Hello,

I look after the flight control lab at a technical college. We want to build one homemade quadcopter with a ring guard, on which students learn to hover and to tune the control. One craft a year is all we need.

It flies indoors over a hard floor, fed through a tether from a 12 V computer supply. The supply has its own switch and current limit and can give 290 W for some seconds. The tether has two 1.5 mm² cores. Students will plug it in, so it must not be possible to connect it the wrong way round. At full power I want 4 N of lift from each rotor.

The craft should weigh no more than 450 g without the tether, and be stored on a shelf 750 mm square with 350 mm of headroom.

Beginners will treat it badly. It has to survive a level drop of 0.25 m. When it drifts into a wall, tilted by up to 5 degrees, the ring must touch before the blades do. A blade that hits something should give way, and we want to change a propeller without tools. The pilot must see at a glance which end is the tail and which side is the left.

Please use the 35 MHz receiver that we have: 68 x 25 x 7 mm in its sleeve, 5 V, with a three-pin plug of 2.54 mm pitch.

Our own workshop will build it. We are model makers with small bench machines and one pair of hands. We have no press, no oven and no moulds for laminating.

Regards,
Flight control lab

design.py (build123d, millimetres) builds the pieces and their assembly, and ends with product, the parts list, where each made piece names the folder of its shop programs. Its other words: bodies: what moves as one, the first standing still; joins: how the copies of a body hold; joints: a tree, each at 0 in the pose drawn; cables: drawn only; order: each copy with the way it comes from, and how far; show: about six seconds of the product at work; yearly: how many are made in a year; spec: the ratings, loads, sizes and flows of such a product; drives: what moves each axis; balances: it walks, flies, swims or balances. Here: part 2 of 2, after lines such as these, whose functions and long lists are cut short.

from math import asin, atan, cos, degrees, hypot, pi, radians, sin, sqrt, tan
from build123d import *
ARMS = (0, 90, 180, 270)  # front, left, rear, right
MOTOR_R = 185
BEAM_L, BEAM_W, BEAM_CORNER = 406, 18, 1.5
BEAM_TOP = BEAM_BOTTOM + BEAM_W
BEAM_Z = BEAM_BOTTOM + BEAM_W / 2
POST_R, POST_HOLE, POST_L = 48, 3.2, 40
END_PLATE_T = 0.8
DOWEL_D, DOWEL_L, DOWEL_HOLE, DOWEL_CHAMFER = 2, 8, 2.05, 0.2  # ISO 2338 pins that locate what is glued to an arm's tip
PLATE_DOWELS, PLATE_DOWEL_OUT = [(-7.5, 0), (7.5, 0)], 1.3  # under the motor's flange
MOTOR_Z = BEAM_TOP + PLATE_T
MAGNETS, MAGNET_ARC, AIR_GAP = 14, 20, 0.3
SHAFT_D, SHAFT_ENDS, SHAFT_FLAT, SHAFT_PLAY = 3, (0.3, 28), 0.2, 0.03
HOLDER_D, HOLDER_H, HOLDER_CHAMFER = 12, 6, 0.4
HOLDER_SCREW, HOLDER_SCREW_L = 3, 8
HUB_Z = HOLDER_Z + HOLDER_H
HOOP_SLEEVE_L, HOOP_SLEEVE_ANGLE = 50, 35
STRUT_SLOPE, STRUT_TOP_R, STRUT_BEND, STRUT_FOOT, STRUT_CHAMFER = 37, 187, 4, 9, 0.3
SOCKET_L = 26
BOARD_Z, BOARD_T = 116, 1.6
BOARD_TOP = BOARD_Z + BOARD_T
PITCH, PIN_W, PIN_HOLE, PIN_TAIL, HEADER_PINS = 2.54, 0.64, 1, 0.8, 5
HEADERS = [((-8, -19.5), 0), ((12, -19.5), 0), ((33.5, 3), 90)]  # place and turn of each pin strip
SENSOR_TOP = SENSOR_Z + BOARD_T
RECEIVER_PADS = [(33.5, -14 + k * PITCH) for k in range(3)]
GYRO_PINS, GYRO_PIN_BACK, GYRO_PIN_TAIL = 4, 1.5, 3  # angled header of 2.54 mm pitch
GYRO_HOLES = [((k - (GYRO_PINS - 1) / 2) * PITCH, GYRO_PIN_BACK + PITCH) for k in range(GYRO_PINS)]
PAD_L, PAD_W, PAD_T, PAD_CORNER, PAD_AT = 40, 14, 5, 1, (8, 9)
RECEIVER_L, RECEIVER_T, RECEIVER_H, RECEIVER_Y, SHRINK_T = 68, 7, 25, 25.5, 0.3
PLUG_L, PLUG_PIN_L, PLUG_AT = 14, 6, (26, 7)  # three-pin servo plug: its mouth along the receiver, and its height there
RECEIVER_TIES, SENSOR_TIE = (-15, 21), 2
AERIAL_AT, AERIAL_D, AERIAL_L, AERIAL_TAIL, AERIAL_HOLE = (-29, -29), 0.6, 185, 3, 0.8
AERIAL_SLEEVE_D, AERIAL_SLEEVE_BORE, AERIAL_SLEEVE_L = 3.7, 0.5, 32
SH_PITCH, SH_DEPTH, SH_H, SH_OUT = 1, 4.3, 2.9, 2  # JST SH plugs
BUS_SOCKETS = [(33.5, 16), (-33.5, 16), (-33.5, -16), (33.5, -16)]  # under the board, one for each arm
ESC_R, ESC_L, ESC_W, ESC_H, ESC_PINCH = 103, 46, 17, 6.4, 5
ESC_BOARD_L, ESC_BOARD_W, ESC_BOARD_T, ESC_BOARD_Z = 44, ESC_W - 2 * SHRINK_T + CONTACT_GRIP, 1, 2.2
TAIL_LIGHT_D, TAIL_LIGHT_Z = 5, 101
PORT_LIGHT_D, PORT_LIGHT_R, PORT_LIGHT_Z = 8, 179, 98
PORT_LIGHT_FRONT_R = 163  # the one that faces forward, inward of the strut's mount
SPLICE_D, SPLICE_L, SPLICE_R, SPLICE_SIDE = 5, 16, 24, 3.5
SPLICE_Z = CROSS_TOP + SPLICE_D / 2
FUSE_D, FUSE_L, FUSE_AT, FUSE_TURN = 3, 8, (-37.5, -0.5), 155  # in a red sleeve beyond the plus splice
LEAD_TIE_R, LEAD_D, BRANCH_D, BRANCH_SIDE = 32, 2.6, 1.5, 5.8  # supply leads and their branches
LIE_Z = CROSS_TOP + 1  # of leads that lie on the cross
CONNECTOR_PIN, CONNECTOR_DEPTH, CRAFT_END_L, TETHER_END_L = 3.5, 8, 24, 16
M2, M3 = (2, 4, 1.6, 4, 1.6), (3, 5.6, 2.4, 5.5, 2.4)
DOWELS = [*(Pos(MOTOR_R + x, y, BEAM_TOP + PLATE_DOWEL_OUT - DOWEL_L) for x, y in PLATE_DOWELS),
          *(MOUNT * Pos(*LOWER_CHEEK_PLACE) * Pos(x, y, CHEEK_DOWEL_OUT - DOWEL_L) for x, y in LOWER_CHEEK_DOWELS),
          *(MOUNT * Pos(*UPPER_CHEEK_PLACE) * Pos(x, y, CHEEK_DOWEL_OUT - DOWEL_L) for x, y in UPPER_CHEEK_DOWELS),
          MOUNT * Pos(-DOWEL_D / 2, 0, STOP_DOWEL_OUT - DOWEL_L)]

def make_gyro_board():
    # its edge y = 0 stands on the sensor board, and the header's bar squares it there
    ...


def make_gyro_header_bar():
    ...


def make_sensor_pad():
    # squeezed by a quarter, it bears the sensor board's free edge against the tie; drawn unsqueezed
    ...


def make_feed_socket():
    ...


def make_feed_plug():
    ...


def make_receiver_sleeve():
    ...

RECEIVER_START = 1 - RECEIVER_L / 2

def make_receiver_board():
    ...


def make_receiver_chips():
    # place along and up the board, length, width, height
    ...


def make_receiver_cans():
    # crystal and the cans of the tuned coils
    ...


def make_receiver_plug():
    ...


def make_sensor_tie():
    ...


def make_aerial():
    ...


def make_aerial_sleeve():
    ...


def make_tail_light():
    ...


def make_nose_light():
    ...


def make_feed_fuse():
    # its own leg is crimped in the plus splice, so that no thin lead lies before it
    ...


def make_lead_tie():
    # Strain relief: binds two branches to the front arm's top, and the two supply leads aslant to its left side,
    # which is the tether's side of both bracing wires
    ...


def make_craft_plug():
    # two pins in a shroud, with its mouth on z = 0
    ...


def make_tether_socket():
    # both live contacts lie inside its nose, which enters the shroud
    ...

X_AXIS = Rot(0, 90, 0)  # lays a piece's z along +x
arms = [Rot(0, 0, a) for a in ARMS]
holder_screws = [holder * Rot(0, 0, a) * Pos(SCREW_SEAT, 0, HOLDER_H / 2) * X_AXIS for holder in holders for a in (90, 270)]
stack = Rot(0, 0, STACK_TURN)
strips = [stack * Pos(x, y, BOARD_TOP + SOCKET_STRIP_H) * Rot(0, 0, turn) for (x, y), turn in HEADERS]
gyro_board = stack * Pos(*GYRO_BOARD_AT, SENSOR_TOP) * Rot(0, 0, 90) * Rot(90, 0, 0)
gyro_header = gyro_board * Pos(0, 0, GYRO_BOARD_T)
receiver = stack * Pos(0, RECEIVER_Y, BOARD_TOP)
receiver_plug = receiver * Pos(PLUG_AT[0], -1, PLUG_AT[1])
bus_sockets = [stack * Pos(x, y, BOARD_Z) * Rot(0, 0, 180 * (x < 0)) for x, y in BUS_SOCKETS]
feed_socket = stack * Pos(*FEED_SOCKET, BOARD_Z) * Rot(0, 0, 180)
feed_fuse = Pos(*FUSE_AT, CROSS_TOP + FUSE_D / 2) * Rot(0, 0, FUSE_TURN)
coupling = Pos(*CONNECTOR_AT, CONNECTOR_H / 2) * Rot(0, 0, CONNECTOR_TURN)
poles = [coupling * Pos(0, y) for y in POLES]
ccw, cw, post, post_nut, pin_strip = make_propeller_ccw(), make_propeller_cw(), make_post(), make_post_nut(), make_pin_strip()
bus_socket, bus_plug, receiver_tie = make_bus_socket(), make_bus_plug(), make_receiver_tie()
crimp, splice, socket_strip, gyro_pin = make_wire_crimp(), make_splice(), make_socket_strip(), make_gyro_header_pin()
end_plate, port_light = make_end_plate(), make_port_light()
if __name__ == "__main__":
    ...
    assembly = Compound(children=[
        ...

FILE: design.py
        gyro_board * make_gyro_board(),  # Gyro board-1
        gyro_header * make_gyro_header_bar(),  # Gyro header bar-1
        *[gyro_header * Pos(x, y) * gyro_pin for x, y in GYRO_HOLES],  # Gyro header pin
        stack * Pos(*PAD_AT, BOARD_TOP) * make_sensor_pad(),  # Sensor pad-1
        *[at * socket_strip for at in strips],  # Socket strip
        *[at * pin_strip for at in strips],  # Pin strip
        stack * Pos(SENSOR_TIE, 0, BOARD_Z) * make_sensor_tie(),  # Sensor tie-1
        *[at * bus_socket for at in bus_sockets],  # Bus socket
        *[at * bus_plug for at in bus_sockets],  # Bus plug
        feed_socket * make_feed_socket(),  # Feed socket-1
        feed_socket * make_feed_plug(),  # Feed plug-1
        receiver * make_receiver_sleeve(),  # Receiver sleeve-1
        receiver * make_receiver_board(),  # Receiver board-1
        receiver * make_receiver_chips(),  # Receiver chips-1
        receiver * make_receiver_cans(),  # Receiver cans-1
        receiver_plug * make_receiver_plug(),  # Receiver plug-1
        *[stack * Pos(x, RECEIVER_Y, BOARD_Z) * receiver_tie for x in RECEIVER_TIES],  # Receiver tie
        stack * Pos(*AERIAL_AT, BOARD_Z - AERIAL_TAIL) * make_aerial(),  # Aerial-1
        stack * Pos(*AERIAL_AT, BOARD_TOP) * make_aerial_sleeve(),  # Aerial sleeve-1
        arms[2] * Pos(BEAM_L / 2 + END_PLATE_T, 0, TAIL_LIGHT_Z) * X_AXIS * Rot(0, 0, 90) * make_tail_light(),  # Tail light-1
        arms[0] * Pos(BEAM_L / 2 + END_PLATE_T, 0, TAIL_LIGHT_Z) * X_AXIS * Rot(0, 0, 90) * make_nose_light(),  # Nose light-1
        *[arms[1] * Pos(r, s * BEAM_W / 2, PORT_LIGHT_Z) * Rot(-90 * s, 0, 0) * port_light for r, s in ((PORT_LIGHT_R, 1), (PORT_LIGHT_FRONT_R, -1))],  # Port light
        Pos(-SPLICE_R, -SPLICE_SIDE, SPLICE_Z) * splice,  # Plus splice-1
        Pos(SPLICE_SIDE, SPLICE_R, SPLICE_Z) * Rot(0, 0, 90) * splice,  # Minus splice-1
        feed_fuse * make_feed_fuse(),  # Feed fuse-1
        Pos(LEAD_TIE_R, 0, BEAM_Z) * make_lead_tie(),  # Lead tie-1
        coupling * X_AXIS * make_craft_plug(),  # Craft plug-1
        coupling * Rot(0, -90, 0) * make_tether_socket(),  # Tether socket-1
    ])


# ---- Wiring
def lead(d, colour, points, place=Location(), first=None, last=None):
    """A lead through points given in the frame "place"; first and last are its directions at the ends."""
    p = [Vector(*point) for point in points]
    ways = [(b - a).normalized() for a, b in zip(p, p[1:])]
    ways = [Vector(*first) if first else ways[0], *(a + b for a, b in zip(ways, ways[1:])), Vector(*last) if last else ways[-1]]
    spot = lambda v: (place * Pos(v)).position
    listed = lambda v: [round(c, 3) for c in v]
    return {"d": d, "finish": f"{colour} plastic",
            "through": [["frame", listed(spot(v)), listed((spot(v + w) - spot(v)).normalized())] for v, w in zip(p, ways)]}


PHASE_D, BUS_D, THIN_D, TETHER_D = 1.4, 1.4, 1, 2.4
FEED_D = 0.7  # AWG 28; a JST SH contact takes insulation of 0.4 to 0.8
OUT, IN, RISE = (1, 0, 0), (-1, 0, 0), (0, 0, 1)
ESC_IN, ESC_OUT = ESC_R - ESC_BOARD_L / 2 + 1.5, ESC_R + ESC_BOARD_L / 2 - 1.5
ESC_PAD_Z = BEAM_TOP + ESC_BOARD_Z + ESC_BOARD_T + BRANCH_D / 2
PHASE_Z, PLUG_Z = MOTOR_Z + 3, BOARD_Z - SH_H / 2
SPLICE_NEAR, SPLICE_FAR = SPLICE_R - SPLICE_L / 2, SPLICE_R + SPLICE_L / 2
LEAD_Y = (BEAM_W + LEAD_D) / 2
swapped = lambda points: [(-y, -x, z) for x, y, z in points]  # the minus wiring mirrors the plus wiring

cables = []
for arm, side in zip(arms, (-1, 1, -1, 1)):
    for colour, y, arch in (("#3c4fb0", -1, 4), ("red", 0, 2), ("black", 1, -1)):
        cables.append(lead(PHASE_D, colour, [(ESC_OUT, 3.4 * y, ESC_PAD_Z), (ESC_OUT + 4, 3.4 * y, ESC_PAD_Z), (143, 3.4 * y, ESC_PAD_Z + arch),
                                             (MOTOR_R - 18, 2 * y, PHASE_Z), (MOTOR_R - 8.5, 2 * y, PHASE_Z)], arm, OUT, OUT))
    x, y, _ = (stack * Pos(BUS_SOCKETS[0][0] + SH_DEPTH / 2 + SH_OUT, BUS_SOCKETS[0][1])).position
    cables.append(lead(BUS_D, "white", [(x, -side * y, PLUG_Z), (43, side * 16.8, 114.3), (51, side * 11, 113), (62, side * 2.5, 111.5),
                                        (ESC_IN - 4, 0, ESC_PAD_Z), (ESC_IN, 0, ESC_PAD_Z)], arm, (1, side, 0), OUT))

to_controller = lambda k, side: [tuple((arms[k] * Pos(r, side * y, z)).position) for r, y, z in
                                 ((POST_R, BRANCH_SIDE, LIE_Z), (64, BRANCH_SIDE, LIE_Z), (ESC_IN - 5, 5, ESC_PAD_Z), (ESC_IN, 5, ESC_PAD_Z))]
branches = [[(-SPLICE_NEAR, -SPLICE_SIDE, LIE_Z), (0, -5, LIE_Z), (25, -BRANCH_SIDE, LIE_Z)] + to_controller(0, -1),
            [(-SPLICE_NEAR, 1.8 - SPLICE_SIDE, SPLICE_Z), (-8.5, 1.5, SPLICE_Z), (-BRANCH_SIDE, 10, LIE_Z), (-BRANCH_SIDE, 25, LIE_Z)] + to_controller(1, 1),
            [(-SPLICE_FAR, -1 - SPLICE_SIDE, SPLICE_Z)] + to_controller(2, 1),
            [(-SPLICE_NEAR, -1.8 - SPLICE_SIDE, SPLICE_Z), (-8.5, -8.5, SPLICE_Z), (-BRANCH_SIDE, -17, LIE_Z), (-BRANCH_SIDE, -30, LIE_Z)] + to_controller(3, -1)]
feed_start = (-SPLICE_FAR, 1 - SPLICE_SIDE, SPLICE_Z - 0.8)
fuse_in, fuse_out = (tuple((feed_fuse * Pos(end * FUSE_L / 2, 0)).position) for end in (-1, 1))
feed_end = [(-37, 26, 113), (-32, 29.5, PLUG_Z), tuple((feed_socket * Pos(SH_DEPTH / 2 + SH_OUT, SH_PITCH / 2, -SH_H / 2)).position)]
cables += [lead(BRANCH_D, "red", points) for points in branches] + [lead(BRANCH_D, "black", swapped(points)) for points in branches]
cables += [lead(FEED_D, "red", [feed_start, fuse_in], first=IN),
           lead(FEED_D, "red", [fuse_out, (-43.5, 5, 110), (-42, 16, 111.5), *feed_end], first=tuple(Plane(feed_fuse).x_dir), last=(1, -1, 0)),
           lead(FEED_D, "black", swapped([feed_start, (-38, 4, SPLICE_Z), (-39, 15, 111), *feed_end]), first=(0, 1, 0), last=(1, -1, 0))]

for at, colour, side, top in ((poles[0], "red", 1, [(24.5, LEAD_Y, 107.3), (20, 7.3, 110.6), (13.5, 1, 111.5), (3, -3.2, 111.5), (-SPLICE_NEAR, -SPLICE_SIDE, 111)]),
                              (poles[1], "black", -1, [(21, LEAD_Y + 0.3, 107), (16.5, 9, 110.4), (11.5, 8.1, 111.9), (5.8, 10.4, 112.1), (SPLICE_SIDE, SPLICE_NEAR, 111.3)])):
    px, py, pz = (at * Pos(-CRAFT_END_L, 0)).position
    apart = side * LEAD_D / 2 / sqrt(2)
    cables.append(lead(LEAD_D, colour, [(px, py, pz), (px - 28, py + 1, 4), (90, py + 6, 8), (66, py + 8, 21), (53 + 2 * apart, py + 7, 48), (47 + 2 * apart, LEAD_Y + 3, 76),
                                        *[(LEAD_TIE_R + apart + s, LEAD_Y, BEAM_Z + apart - s) for s in (5, 1.5, -1.5, -4)], *top],
                       first=IN, last=IN if side > 0 else (0, 1, 0)))

LIE = TETHER_D / 2  # the tether passes under the hoop, so that in flight it hangs from the middle
tether = {"#6b3a1e": [(240, 22, LIE), (272, 62, LIE), (281, 105, LIE), (283, 149, LIE), (287, 190, LIE), (343, 262, LIE), (388, 330, LIE), (412, 400, LIE),
                      (424, 450, LIE), (424, 490, LIE), (440, 530, LIE), (450, 600, LIE), (442, 680, LIE)],
          "#44548c": [(246, 24, 4), (285, 58, LIE), (293, 96, LIE), (290, 136, LIE), (288, 150, LIE), (285, 178, 4), (328, 262, LIE), (394, 322, 4), (412, 368, LIE),
                      (453, 435, LIE), (464, 490, LIE), (427, 492, 4), (432, 556, LIE), (414, 608, LIE), (409, 680, LIE)]}
for at, (colour, points) in zip(poles, tether.items()):
    cables.append(lead(TETHER_D, colour, [tuple((at * Pos(TETHER_END_L, 0)).position)] + points, first=OUT))

for k, leg in enumerate((1, -1)):
    y, end = BEAM_W / 2 + 0.8 + k * THIN_D, BEAM_L / 2 + END_PLATE_T + 0.8
    for arm in (arms[2], arms[0]):
        cables.append(lead(THIN_D, "red", [(ESC_OUT, 6 - k, ESC_PAD_Z), (ESC_OUT + 5, 6 - k, ESC_PAD_Z), (135 - k, y, 108), (137 - k, y + 0.5, 101), (138 - k, y, 94),
                                           (146, y, 89.5), (175, y, 89), (end - 6, y, 89), (end + 0.8, 6.5 - k, 90), (end + 0.4, 5 - 9 * k, 95.5),
                                           (end, leg * (TAIL_LIGHT_D / 2 + 1.6), TAIL_LIGHT_Z)], arm, OUT, RISE))

# The left arm's two lights are in series: controller, rear side, under the arm to the front side, and back under the arm
under_arm = lambda *along: [(x, *at) for x, at in zip(along, ((10.5, 91.5), (9.3, 88.7), (6.5, 87.5), (-6.5, 87.5), (-9.3, 88.7), (-10.5, 91.5)))]
y, leg = BEAM_W / 2 + 0.8, PORT_LIGHT_D / 2 + 1.6
cables += [lead(THIN_D, "red", [(ESC_OUT, 5, ESC_PAD_Z), (ESC_OUT + 5, 5, ESC_PAD_Z), (152, y - 0.5, 108.5), (164, y + 0.3, 104),
                                (PORT_LIGHT_R - leg, y, PORT_LIGHT_Z)], arms[1], OUT),
           lead(THIN_D, "red", [(PORT_LIGHT_R + leg, y, PORT_LIGHT_Z), *under_arm(184, 183, 181, 172, 170, 169),
                                (PORT_LIGHT_FRONT_R + leg, -y, PORT_LIGHT_Z)], arms[1]),
           lead(THIN_D, "red", [(ESC_OUT, 6, ESC_PAD_Z), (ESC_OUT + 5, 6, ESC_PAD_Z), (135, y, 108), (137, y + 0.5, 101), (138, y, 94),
                                *under_arm(141, 144, 148, 154, 156, 157), (PORT_LIGHT_FRONT_R - leg, -y, PORT_LIGHT_Z)], arms[1], OUT)]

for k, (colour, (x, y)) in enumerate(zip(("white", "red", "black"), RECEIVER_PADS)):
    z, plug_y = -1.1 * k, RECEIVER_Y - 1
    cables.append(lead(THIN_D, colour, [(PLUG_AT[0] + PLUG_L, plug_y, BOARD_TOP + PLUG_AT[1] + (1 - k) * PITCH), (49, plug_y - 2, 125.5 + z), (62, 9, 124 + z), (68, -6, 122.5 + z),
                                        (65, -22, 122 + z), (55, -27, 124 + z), (44, y - 4, 128 + z), (x + 4, y, 129 + z), (x, y, SENSOR_TOP)], stack, OUT, (0, 0, -1)))
cables.append(lead(1.2, "red", [(RECEIVER_START + 1, RECEIVER_Y, 139), (RECEIVER_START - 5, RECEIVER_Y - 0.5, 139), (-46, 10, 134), (-50, -12, 126), (-47, -32, 118), (-41, -41, 113.5),
                                (-32, -41, 112), (AERIAL_AT[0] + 1.5, -35, 113), (AERIAL_AT[0] + 0.8, AERIAL_AT[1], BOARD_Z - AERIAL_TAIL / 2)], stack, IN))

# ---- Product
MOTOR = "brushless outrunner motor 2815, 900 KV, 12 V 7 A, shaft 3"
CONTROLLER = "brushless speed controller 10 A 12 V, I2C, with light output"
RECEIVER = "radio control receiver 35 MHz, 5 V 20 mA"
BRAID = "carbon braid sleeving 35 mm, 144 tows of 3K, 0.45 m, wetted with epoxy"
GYRO_HEADER = "pin header 1x4, 2.54 mm pitch, angled, long ends clipped"
ROTORS = ("front rotor", "left rotor", "rear rotor", "right rotor")
FOUR = range(1, len(ARMS) + 1)


def made(name, material, finish, **more):
    return {name: {"folder": name.lower().replace(" ", "_"), "material": material, "finish": finish, **more}}


def bought(name, sold_as, material, finish, grams, **more):
    return {name: {"bought": sold_as, "material": material, "finish": finish, "grams": grams, **more}}


def copies(name, k, each=1):
    """The copies of a piece that belong to arm k."""
    return [f"{name}-{(k - 1) * each + i + 1}" for i in range(each)]


def on_arm(k, way):
    return [round(c, 4) for c in (arms[k - 1] * Pos(*way)).position]


propeller = lambda k: f"Propeller {'CCW' if k % 2 else 'CW'}-{(k + 1) // 2}"
beam_of = lambda k: 2 - k % 2
skin_of = lambda k: "Beam skin-1" if k % 2 else "Side beam skin-1"
core_of = lambda k: "Beam core-1" if k % 2 else "Side beam core-1"
dowels = lambda k: copies("Dowel", k, len(DOWELS))
motor_fixed = lambda k: [f"Motor base-{k}", f"Motor stator-{k}", f"Motor winding-{k}", *copies("Motor bearing outer", k, 2)]
motor_turning = lambda k: [*(f"Motor {part}-{k}" for part in ("bell", "can", "ring", "shaft", "shim", "clip")),
                           *copies("Motor magnet", k, MAGNETS), *copies("Motor bearing inner", k, 2)]
put = lambda names, way, travel: {"put": [names] if isinstance(names, str) else list(names), "from": list(way), "travel": travel}
every = lambda name, first=1: [f"{name}-{first + k}" for k in range(len(ARMS))]
in_stack = lambda *way: [round(c, 4) for c in (stack * Pos(*way)).position]
pin_strips, socket_strips = (copies(name, 1, len(HEADERS)) for name in ("Pin strip", "Socket strip"))
gyro_pins = copies("Gyro header pin", 1, GYRO_PINS)
FALL, SIDE = (0, 0, -1), (0, -1, 0)
ALONG_STRUT = (cos(radians(STRUT_SLOPE)), 0, -sin(radians(STRUT_SLOPE)))
ACROSS_HOOP = [round(c, 4) for c in (Rot(0, 0, HOOP_SLEEVE_ANGLE) * Pos(0, -1)).position]

# Glue is epoxy, but tape under the controllers and the pad, so that they peel off, and hot melt under the splices and the fuse
# The foot hoses hold hoop and struts, and the rubber rings the propellers, by their stretch alone.
joins = [[core_of(1), core_of(2), "glue"]]
for b in (1, 2):
    joins += [[skin_of(b), core_of(b), "glue"]] + [[f"Cross plate-{p}", skin_of(b), "glue"] for p in (1, 2)]
    joins += [[f"Hoop sleeve-{p}", f"Hoop rod-{b}", "glue"] for p in (1, 2)]
    joins += [[f"Receiver tie-{b}", held, "tie"] for held in ("Receiver sleeve-1", "Main board-1")]
for k in FOUR:
    joins += [[f"Hard point-{k}", core_of(k), "glue"], [f"Strut-{k}", f"Strut socket-{k}", "glue"]]
    joins += [[name, core_of(k), "glue"] for name in dowels(k)]
    joins += [[f"{name}-{k}", skin_of(k), "glue"] for name in ("Motor plate", "Lower cheek", "Upper cheek", "Socket bed", "Controller sleeve")]
    joins += [[f"Socket bed-{k}", f"{name}-{k}", "glue"] for name in ("Strut socket", "Lower cheek", "Upper cheek")]
    joins += [[f"Controller sleeve-{k}", f"Controller board-{k}", "press"]]
    joins += [[f"Bracing wire-{beam_of(k)}", f"Foot hose-{k}", "tie"], [f"Wire crimp-{k}", f"Bracing wire-{beam_of(k)}", "crimp"],
              [f"Wire sleeve-{k}", f"Wire crimp-{k}", "press"]]
    joins += [[sleeve, screw, "press"] for sleeve, screw in zip(copies("Screw sleeve", k, 2), copies("Holder screw", k, 2))]
    joins += [[f"Bus socket-{k}", "Main board-1", "solder"], [f"Bus plug-{k}", f"Bus socket-{k}", "press"]]
for pins, sockets in zip(pin_strips, socket_strips):
    joins += [[pins, "Sensor board-1", "solder"], [sockets, "Main board-1", "solder"], [pins, sockets, "press"]]
joins += [[pin, board, "solder"] for pin in gyro_pins for board in ("Gyro board-1", "Sensor board-1")]
joins += [["Feed socket-1", "Main board-1", "solder"], ["Feed plug-1", "Feed socket-1", "press"], ["Aerial-1", "Main board-1", "solder"],
          ["Aerial sleeve-1", "Aerial-1", "press"], ["Sensor tie-1", "Sensor board-1", "tie"], ["Sensor tie-1", "Main board-1", "tie"],
          ["Sensor pad-1", "Main board-1", "glue"], ["Receiver plug-1", "Receiver chips-1", "press"],
          *[[f"End plate-{p}", held, "glue"] for p in (1, 2) for held in ("Beam core-1", "Beam skin-1")],
          ["Tail light-1", "End plate-1", "glue"], ["Nose light-1", "End plate-2", "glue"],
          ["Port light-1", "Side beam skin-1", "glue"], ["Port light-2", "Side beam skin-1", "glue"], ["Lead tie-1", "Beam skin-1", "tie"],
          ["Plus splice-1", "Cross plate-1", "glue"], ["Minus splice-1", "Cross plate-1", "glue"], ["Feed fuse-1", "Cross plate-1", "glue"],
          ["Craft plug-1", "Tether socket-1", "press"]]

# The braid goes over its core dry and wide open, and takes the dowels through its weave before it is wetted.
order = []
for b in (1, 2):
    steps = [{"put": [core_of(b)]}, put([f"Hard point-{b}", f"Hard point-{b + 2}"], RISE, 20), put(skin_of(b), on_arm(b, OUT), BEAM_L + 5)]
    for k in (b, b + 2):
        steps += [put(dowels(k)[:len(PLATE_DOWELS)], RISE, DOWEL_L), put(dowels(k)[len(PLATE_DOWELS):], on_arm(k, SIDE), DOWEL_L)]
    order += [{"group": f"beam {b}", "steps": steps}]
order += [{"put": ["@beam 1"]}, put("@beam 2", RISE, 20), put("Cross plate-1", RISE, 10), put("Cross plate-2", FALL, 10), put(every("Motor plate"), RISE, 10)]
# On the bench each bare controller gets its supply, bus and light leads and its motor's three leads; then its sleeve is slid over
#   the joints and shrunk. Motor and controller go on the arm as a wired pair.
for k in FOUR:
    order += [{"group": f"controller {k}", "steps": [{"put": [f"Controller board-{k}", f"Controller chips-{k}"]},
                                                     {"put": [f"Controller sleeve-{k}"], "in_place": "threaded"}]},
              put(motor_fixed(k) + motor_turning(k), RISE, 15), put(f"@controller {k}", RISE, 10),
              put(copies("Motor screw", k, 4), RISE, 30), put(copies("Motor nut", k, 4), FALL, 5)]
# A socket is laid against its lower cheek and pushed up to the stop dowel, and the upper cheek is swung down on it.
for k in FOUR:
    order += [put(f"{name}-{k}", on_arm(k, SIDE), 15) for name in ("Lower cheek", "Strut socket", "Upper cheek")]
    order += [{"put": [f"Socket bed-{k}"], "in_place": "poured"}]
# The splices are crimped on the leads' free ends and sleeved 30 mm above the cross; only then are they laid down and the leads tied.
order += [put(["Plus splice-1", "Minus splice-1", "Feed fuse-1"], RISE, 30), {"put": ["Lead tie-1"], "in_place": "tied"},
          put("End plate-1", IN, 10), put("Tail light-1", IN, 10), put("End plate-2", OUT, 10), put("Nose light-1", OUT, 10),
          put("Port light-1", IN, 10), put("Port light-2", OUT, 10),
          put(every("Post"), FALL, POST_L + 2), put(every("Post nut"), RISE, 25), put(every("Post nut", 5), RISE, 20),
          {"group": "yaw gyro", "steps": [{"put": ["Gyro board-1"]}, put(["Gyro header bar-1", *gyro_pins], in_stack(*OUT), 8)]},
          {"group": "sensors", "steps": [{"put": ["Sensor board-1"]}, put(pin_strips, FALL, 8), put("@yaw gyro", RISE, 8)]},
          {"group": "whip", "steps": [{"put": ["Aerial-1"]}, put("Aerial sleeve-1", FALL, AERIAL_SLEEVE_L + 10)]},
          {"group": "stack", "steps": [
              {"put": ["Main board-1"]}, put(every("Bus socket") + ["Feed socket-1"], FALL, 8), put(socket_strips, RISE, 8),
              put("Sensor pad-1", RISE, 8), put("@sensors", RISE, 10), {"put": ["Sensor tie-1"], "in_place": "tied"},
              put([f"Receiver {part}-1" for part in ("sleeve", "board", "chips", "cans")], RISE, 20),
              {"put": ["Receiver tie-1", "Receiver tie-2"], "in_place": "tied"}, put("@whip", RISE, 10)]},
          put("@stack", RISE, 20), put(every("Post nut", 9), RISE, 15), put("Receiver plug-1", in_stack(*OUT), 15),
          put(["Bus plug-1", "Bus plug-4"], in_stack(*OUT), 8), put(["Bus plug-2", "Bus plug-3", "Feed plug-1"], in_stack(*IN), 8)]
# Each strut goes in to the stop dowel; its glue sets once the hoop is on, which turns its foot level.
order += [put(f"Strut-{k}", on_arm(k, ALONG_STRUT), SOCKET_L + 4) for k in FOUR]
# The rods take their hoses straight, and are sprung round as they enter the sleeves;
#   each foot is then worked into its hose through the hole
order += [{"group": "hoop half", "steps": [{"put": ["Hoop rod-2"]}, {"put": ["Foot hose-1", "Foot hose-4"], "along": "Hoop rod-2"}]},
          {"group": "hoop", "steps": [{"put": ["Hoop rod-1"]}, {"put": ["Foot hose-2", "Foot hose-3"], "along": "Hoop rod-1"},
                                      put(["Hoop sleeve-1", "Hoop sleeve-2"], ACROSS_HOOP, 30), put("@hoop half", ACROSS_HOOP, 30)]},
          {**put("@hoop", FALL, 20), "turn": {"at": [0, 0, 0], "axis": [0, 0, 1], "angle": 3}}]
# The loose rope takes its two sleeves. Each end is threaded through a crimp that is held at the foot, round the hose and back through
#   the crimp, and is pulled until the cross stands level; then it is crimped and cut, and the sleeve is slid over.
for b in (1, 2):
    order += [{"group": f"brace {b}", "steps": [{"put": [f"Bracing wire-{b}"]},
                                                {"put": [f"Wire sleeve-{b}", f"Wire sleeve-{b + 2}"], "along": f"Bracing wire-{b}"}]},
              put([f"Wire crimp-{b}", f"Wire crimp-{b + 2}"], FALL, 10), {"put": [f"@brace {b}"], "in_place": "threaded"}]
for k in FOUR:
    order += [put(f"Propeller holder-{k}", RISE, 12)]
    for i in (2 * k - 1, 2 * k):
        way = Plane(holder_screws[i - 1]).z_dir
        order += [{"group": f"sleeved screw {i}", "steps": [{"put": [f"Holder screw-{i}"]}, put(f"Screw sleeve-{i}", [round(-c, 4) for c in way], 12)]},
                  put(f"@sleeved screw {i}", [round(c, 4) for c in way], 12)]
    order += [put(propeller(k), RISE, 10), {"put": [f"Propeller ring-{k}"], "in_place": "opened"}]  # the ring is stretched on
order += [put("Craft plug-1", RISE, 10), put("Tether socket-1", [round(c, 4) for c in Plane(coupling).x_dir], 15)]

product = {
    "name": "Training quadcopter with hoop landing gear",
    "yearly": 1,
    "pieces": {
        **made("Beam core", "foam", "white foam"),
        **made("Side beam core", "foam", "white foam"),
        **made("Hard point", "beech", "beech"),
        **made("Cross plate", "aluminium 6061-T6", "black anodised"),
        **made("End plate", "phenolic laminate", "#e6dfc2 plastic"),
        **made("Motor plate", "phenolic laminate", "#b9b4a8 plastic"),
        **made("Lower cheek", "spruce", "spruce"),
        **made("Upper cheek", "spruce", "spruce"),
        **made("Strut socket", "stainless steel 304", "stainless steel"),
        **made("Strut", "stainless spring steel 301", "stainless steel"),
        **made("Hoop sleeve", "brass C260", "brass"),
        **made("Foot hose", "TPU", "#d5d8e0 plastic"),  # clear polyurethane, which the bracing wire does not cut
        **made("Wire crimp", "copper", "copper"),
        **made("Wire sleeve", "silicone", "#e0263a plastic"),
        **made("Propeller holder", "aluminium 6061-T6", "#1a5f8c anodised", threads=[
            {"male": False, "d": HOLDER_SCREW, "pitch": 0.5, "from": [0, s * HOLDER_D / 2, HOLDER_H / 2], "to": [0, s * SHAFT_D / 2, HOLDER_H / 2]} for s in (-1, 1)]),
        **made("Main board", "FR4", "#b5a662 plastic"),
        **made("Sensor board", "FR4", "#1f5c3c plastic"),
        **made("Gyro board", "FR4", "#1f5c3c plastic"),
        **made("Sensor pad", "foam", "black foam"),
        **made("Aerial", "nickel silver", "nickel", flexible=True),  # spring-hard wire that takes solder
        **made("Aerial sleeve", "silicone", "#e0263a plastic"),
        **bought("Beam skin", BRAID, "carbon fibre", "#2b2a2a plastic", 23),
        **bought("Side beam skin", BRAID, "carbon fibre", "#2b2a2a plastic", 23),
        **bought("Socket bed", "epoxy resin, thickened with cotton flock", "epoxy resin", "#c9a468 plastic", 0.1),
        **bought("Bracing wire", "stainless trace rope 0.5 mm, 7 x 7, 200 N, 0.8 m", "stainless steel 304", "stainless steel", 0.8, flexible=True),
        **bought("Hoop rod", "pultruded carbon fibre rod 2 x 1000", "carbon fibre", "#17130f plastic", 4.8, flexible=True),
        **bought("Motor base", MOTOR, "aluminium 6061", "black anodised", 4.6),
        **bought("Motor stator", MOTOR, "electrical steel", "steel", 6.3),
        **bought("Motor winding", MOTOR, "copper", "copper", 4.2),
        **bought("Motor bearing outer", MOTOR, "bearing steel", "steel", 0.3),
        **bought("Motor bearing inner", MOTOR, "bearing steel", "steel", 0.15),
        **bought("Motor bell", MOTOR, "aluminium 6061", "#1f7fb5 anodised", 2.2),
        **bought("Motor can", MOTOR, "steel", "steel", 4.2),
        **bought("Motor ring", MOTOR, "aluminium 6061", "#1f7fb5 anodised", 0.9),
        **bought("Motor magnet", MOTOR, "neodymium alloy", "nickel", 0.2),
        **bought("Motor shaft", MOTOR, "hardened steel", "steel", 1.5),
        **bought("Motor shim", MOTOR, "brass", "brass", 0.013),
        **bought("Motor clip", MOTOR, "spring steel", "blackened steel", 0.1),
        **bought("Propeller CCW", "propeller 10 x 4.5, anticlockwise, tips cut to 230", "PA6", "#151515 plastic", 8),
        **bought("Propeller CW", "propeller 10 x 4.5, clockwise, tips cut to 230", "PA6", "#151515 plastic", 8),
        **bought("Propeller ring", "rubber ring for propeller savers, 13 x 2, 70 Shore A", "rubber EPDM", "black rubber", 0.17),
        **bought("Screw sleeve", "heat-shrink tubing 6.4 mm, 3:1, red, 5 long", "shrink sleeve", "#e0263a plastic", 0.025),
        **bought("Controller sleeve", "heat-shrink tubing 19 mm, red, 50 long", "shrink sleeve", "#b0121c plastic", 0.7, flexible=True),
        **bought("Controller board", CONTROLLER, "FR4", "green plastic", 3),
        **bought("Controller chips", CONTROLLER, "epoxy", "black plastic", 2.5),
        **bought("Receiver sleeve", RECEIVER, "shrink sleeve", "clear", 1.2),
        **bought("Receiver board", RECEIVER, "FR4", "#24694a plastic", 3.5),
        **bought("Receiver chips", RECEIVER, "epoxy", "black plastic", 1.5),
        **bought("Receiver cans", RECEIVER, "tinned steel", "tin", 1.5),
        **bought("Receiver plug", "servo plug, 3 pins, 2.54 mm pitch", "PA6", "black plastic", 0.4),
        **bought("Pin strip", "low-profile pin strip, 5 turned pins at 2.54 mm", "PA6 and brass", "black plastic", 0.2),
        **bought("Socket strip", "low-profile socket strip, 5 turned contacts at 2.54 mm", "PA6 and brass", "black plastic", 0.2),
        **bought("Gyro header bar", GYRO_HEADER, "pa6 or pbt, glass-filled", "black plastic", 0.08),
        **bought("Gyro header pin", GYRO_HEADER, "brass, gold flash", "gold", 0.04),
        **bought("Bus socket", "JST SH socket SM03B-SRSS-TB, 3 pins", "PA6 and brass", "white plastic", 0.1),
        **bought("Bus plug", "JST SH plug SHR-03V-S, 3 pins", "PA6 and brass", "white plastic", 0.1),
        **bought("Feed socket", "JST SH socket SM02B-SRSS-TB, 2 pins, 1 A", "PA6 and brass", "white plastic", 0.1),
        **bought("Feed plug", "JST SH plug SHR-02V-S, 2 pins, 1 A", "PA6 and brass", "white plastic", 0.1),
        **bought("Receiver tie", "cable tie 2.5 x 100, nylon, 80 N", "pa66", "natural white nylon", 0.25, flexible=True),
        **bought("Sensor tie", "cable tie 2.5 x 160, nylon, 80 N", "pa66", "natural white nylon", 0.35, flexible=True),
        **bought("Tail light", "LED 5 mm white, 12 V 20 mA, with its resistor and sleeved legs", "epoxy", "clear", 0.3),
        **bought("Nose light", "LED 5 mm blue, 12 V 20 mA, with its resistor and sleeved legs", "epoxy", "#2a5fd0 plastic", 0.3),
        **bought("Port light", "LED 8 mm red, 2 V 20 mA, with 200 ohms and sleeved legs, for two in series on 12 V", "epoxy", "red plastic", 0.7),
        **bought("Plus splice", "parallel crimp splice terminal 6 mm2, 40 A, in red shrink sleeve", "copper and PVC", "red plastic", 1.5),
        **bought("Minus splice", "parallel crimp splice terminal 6 mm2, 40 A, in black shrink sleeve", "copper and PVC", "black plastic", 1.5),
        **bought("Feed fuse", "axial subminiature fuse 1 A, 125 V, in red shrink sleeve", "ceramic and PVC", "red plastic", 0.2),
        **bought("Lead tie", "cable tie 2.5 x 160, nylon, 80 N", "pa66", "black plastic", 0.3, flexible=True),
        **bought("Craft plug", "XT60 connector, half with two pins, 30 A, with cap", "PA6 and brass", "#e3b31c plastic", 4),
        **bought("Tether socket", "XT60 connector, half with two sockets, 30 A, with cap, 12 V supply", "PA6 and brass", "#e3b31c plastic", 4),
        "Dowel": {"bought": "ISO2338 2x8"},
        "Motor screw": {"bought": "ISO7045 M2x8"},
        "Motor nut": {"bought": "ISO10511 M2"},  # a spanner holds it from the side while the screw is turned
        "Holder screw": {"bought": "ISO7045 M3x8"},  # set with medium-strength thread locker, which has no join of its own
        **bought("Post", "nylon pan head screw M3 x 40", "pa66", "natural white nylon", 0.4,
                 threads=[{"male": True, "d": 3, "pitch": 0.5, "from": [0, 0, 0], "to": [0, 0, -POST_L]}]),
        **bought("Post nut", "nylon hexagon nut M3", "pa66", "natural white nylon", 0.05,
                 threads=[{"male": False, "d": 3, "pitch": 0.5, "from": [0, 0, 0], "to": [0, 0, M3[4]]}]),
    },
    "bodies": {"frame": [], **{name: [*motor_turning(k), f"Propeller holder-{k}", *copies("Holder screw", k, 2), *copies("Screw sleeve", k, 2),
                                      propeller(k), f"Propeller ring-{k}"] for k, name in zip(FOUR, ROTORS)}},
    "joins": joins,
    "joints": [{"name": name, "type": "hinge", "on": "frame", "moves": name, "at": on_arm(k, (MOTOR_R, 0, MOTOR_Z)), "axis": list(RISE if k % 2 else FALL)}
               for k, name in zip(FOUR, ROTORS)],
    # Direct drive at 900 rpm a volt gives 0.0106 N m an ampere: 4 A rated, 6 A peak, 6000 rpm under the propeller's load.
    # Hover takes 0.9 N a rotor: 2850 rpm, 0.014 N m, 1.6 A and 2.4 W of loss. Full power, for seconds, gives 4 N and loses 22 W.
    "drives": [{"joint": name, "by": [f"Motor stator-{k}", f"Motor can-{k}"], "rated": 0.04, "peak": 0.06, "speed": 36000} for k, name in zip(FOUR, ROTORS)],
    "balances": True,

    # 12 V, 3 A in hover and 24 A for seconds: brown and blue tether (1.5 mm2), keyed two-pole connector, red and black leads (1.5 mm2, 0.5 mm of insulation)
    #   under the lead tie, plus and minus splice. The supply's switch, or pulling the connector, stops all drives.
    # The computer supply, with its switch, fuse and current limit, stands apart; only the tether's near end is drawn
    # Each motor: its own 10 A controller, fed from the splices (0.5 mm2, 6 A); blue, red and black phase leads (0.5 mm2). No brake or encoder.
    # Each controller: white three-core I2C lead (clock, data, ground) from its bus socket. The rear and the front one feed a light (20 mA) by a red pair, and the left one two in series.
    # 12 V, 0.1 A: from the splices through the feed fuse (1 A), a red and a black lead (0.08 mm2) and the feed plug to the main board.
    # 5 V, 0.1 A: regulator on the main board, behind a second fuse and a diode; receiver, by the white, red and black lead.
    # 3.3 V, 0.06 A: second regulator on the main board; processor and memory card.
    # 3.3 V, 0.02 A: regulator on the sensor board, fed with 5 V over the strips; two gyros, the amplifier and the accelerometer,
    #   and over the angled header the yaw gyro on its upright board.
    # Aerial: red lead from the receiver to the whip's foot.
    "cables": cables,
    "order": order,
    "show": [{"light": True, "seconds": 0.5},
             {"move": dict(zip(ROTORS, (360, 360, 360, 360))), "seconds": 1.5},
             {"move": dict(zip(ROTORS, (1800, 1800, 1800, 1800))), "seconds": 1.5, "steady": True},
             {"move": dict(zip(ROTORS, (2880, 3240, 3600, 3240))), "seconds": 1.3, "steady": True},
             {"move": dict(zip(ROTORS, (4680, 4320, 5400, 4320))), "seconds": 1.3, "steady": True}],  # yaw
    "spec": {"grams": 350, "volts": 12, "watts": 290,  # the mass is an estimate, without battery or tether; the power is the peak
             "loads": [{"on": propeller(k), "newtons": 4, "way": list(RISE), "at": on_arm(k, (MOTOR_R, 0, HUB_Z))} for k in FOUR]},  # full thrust
}
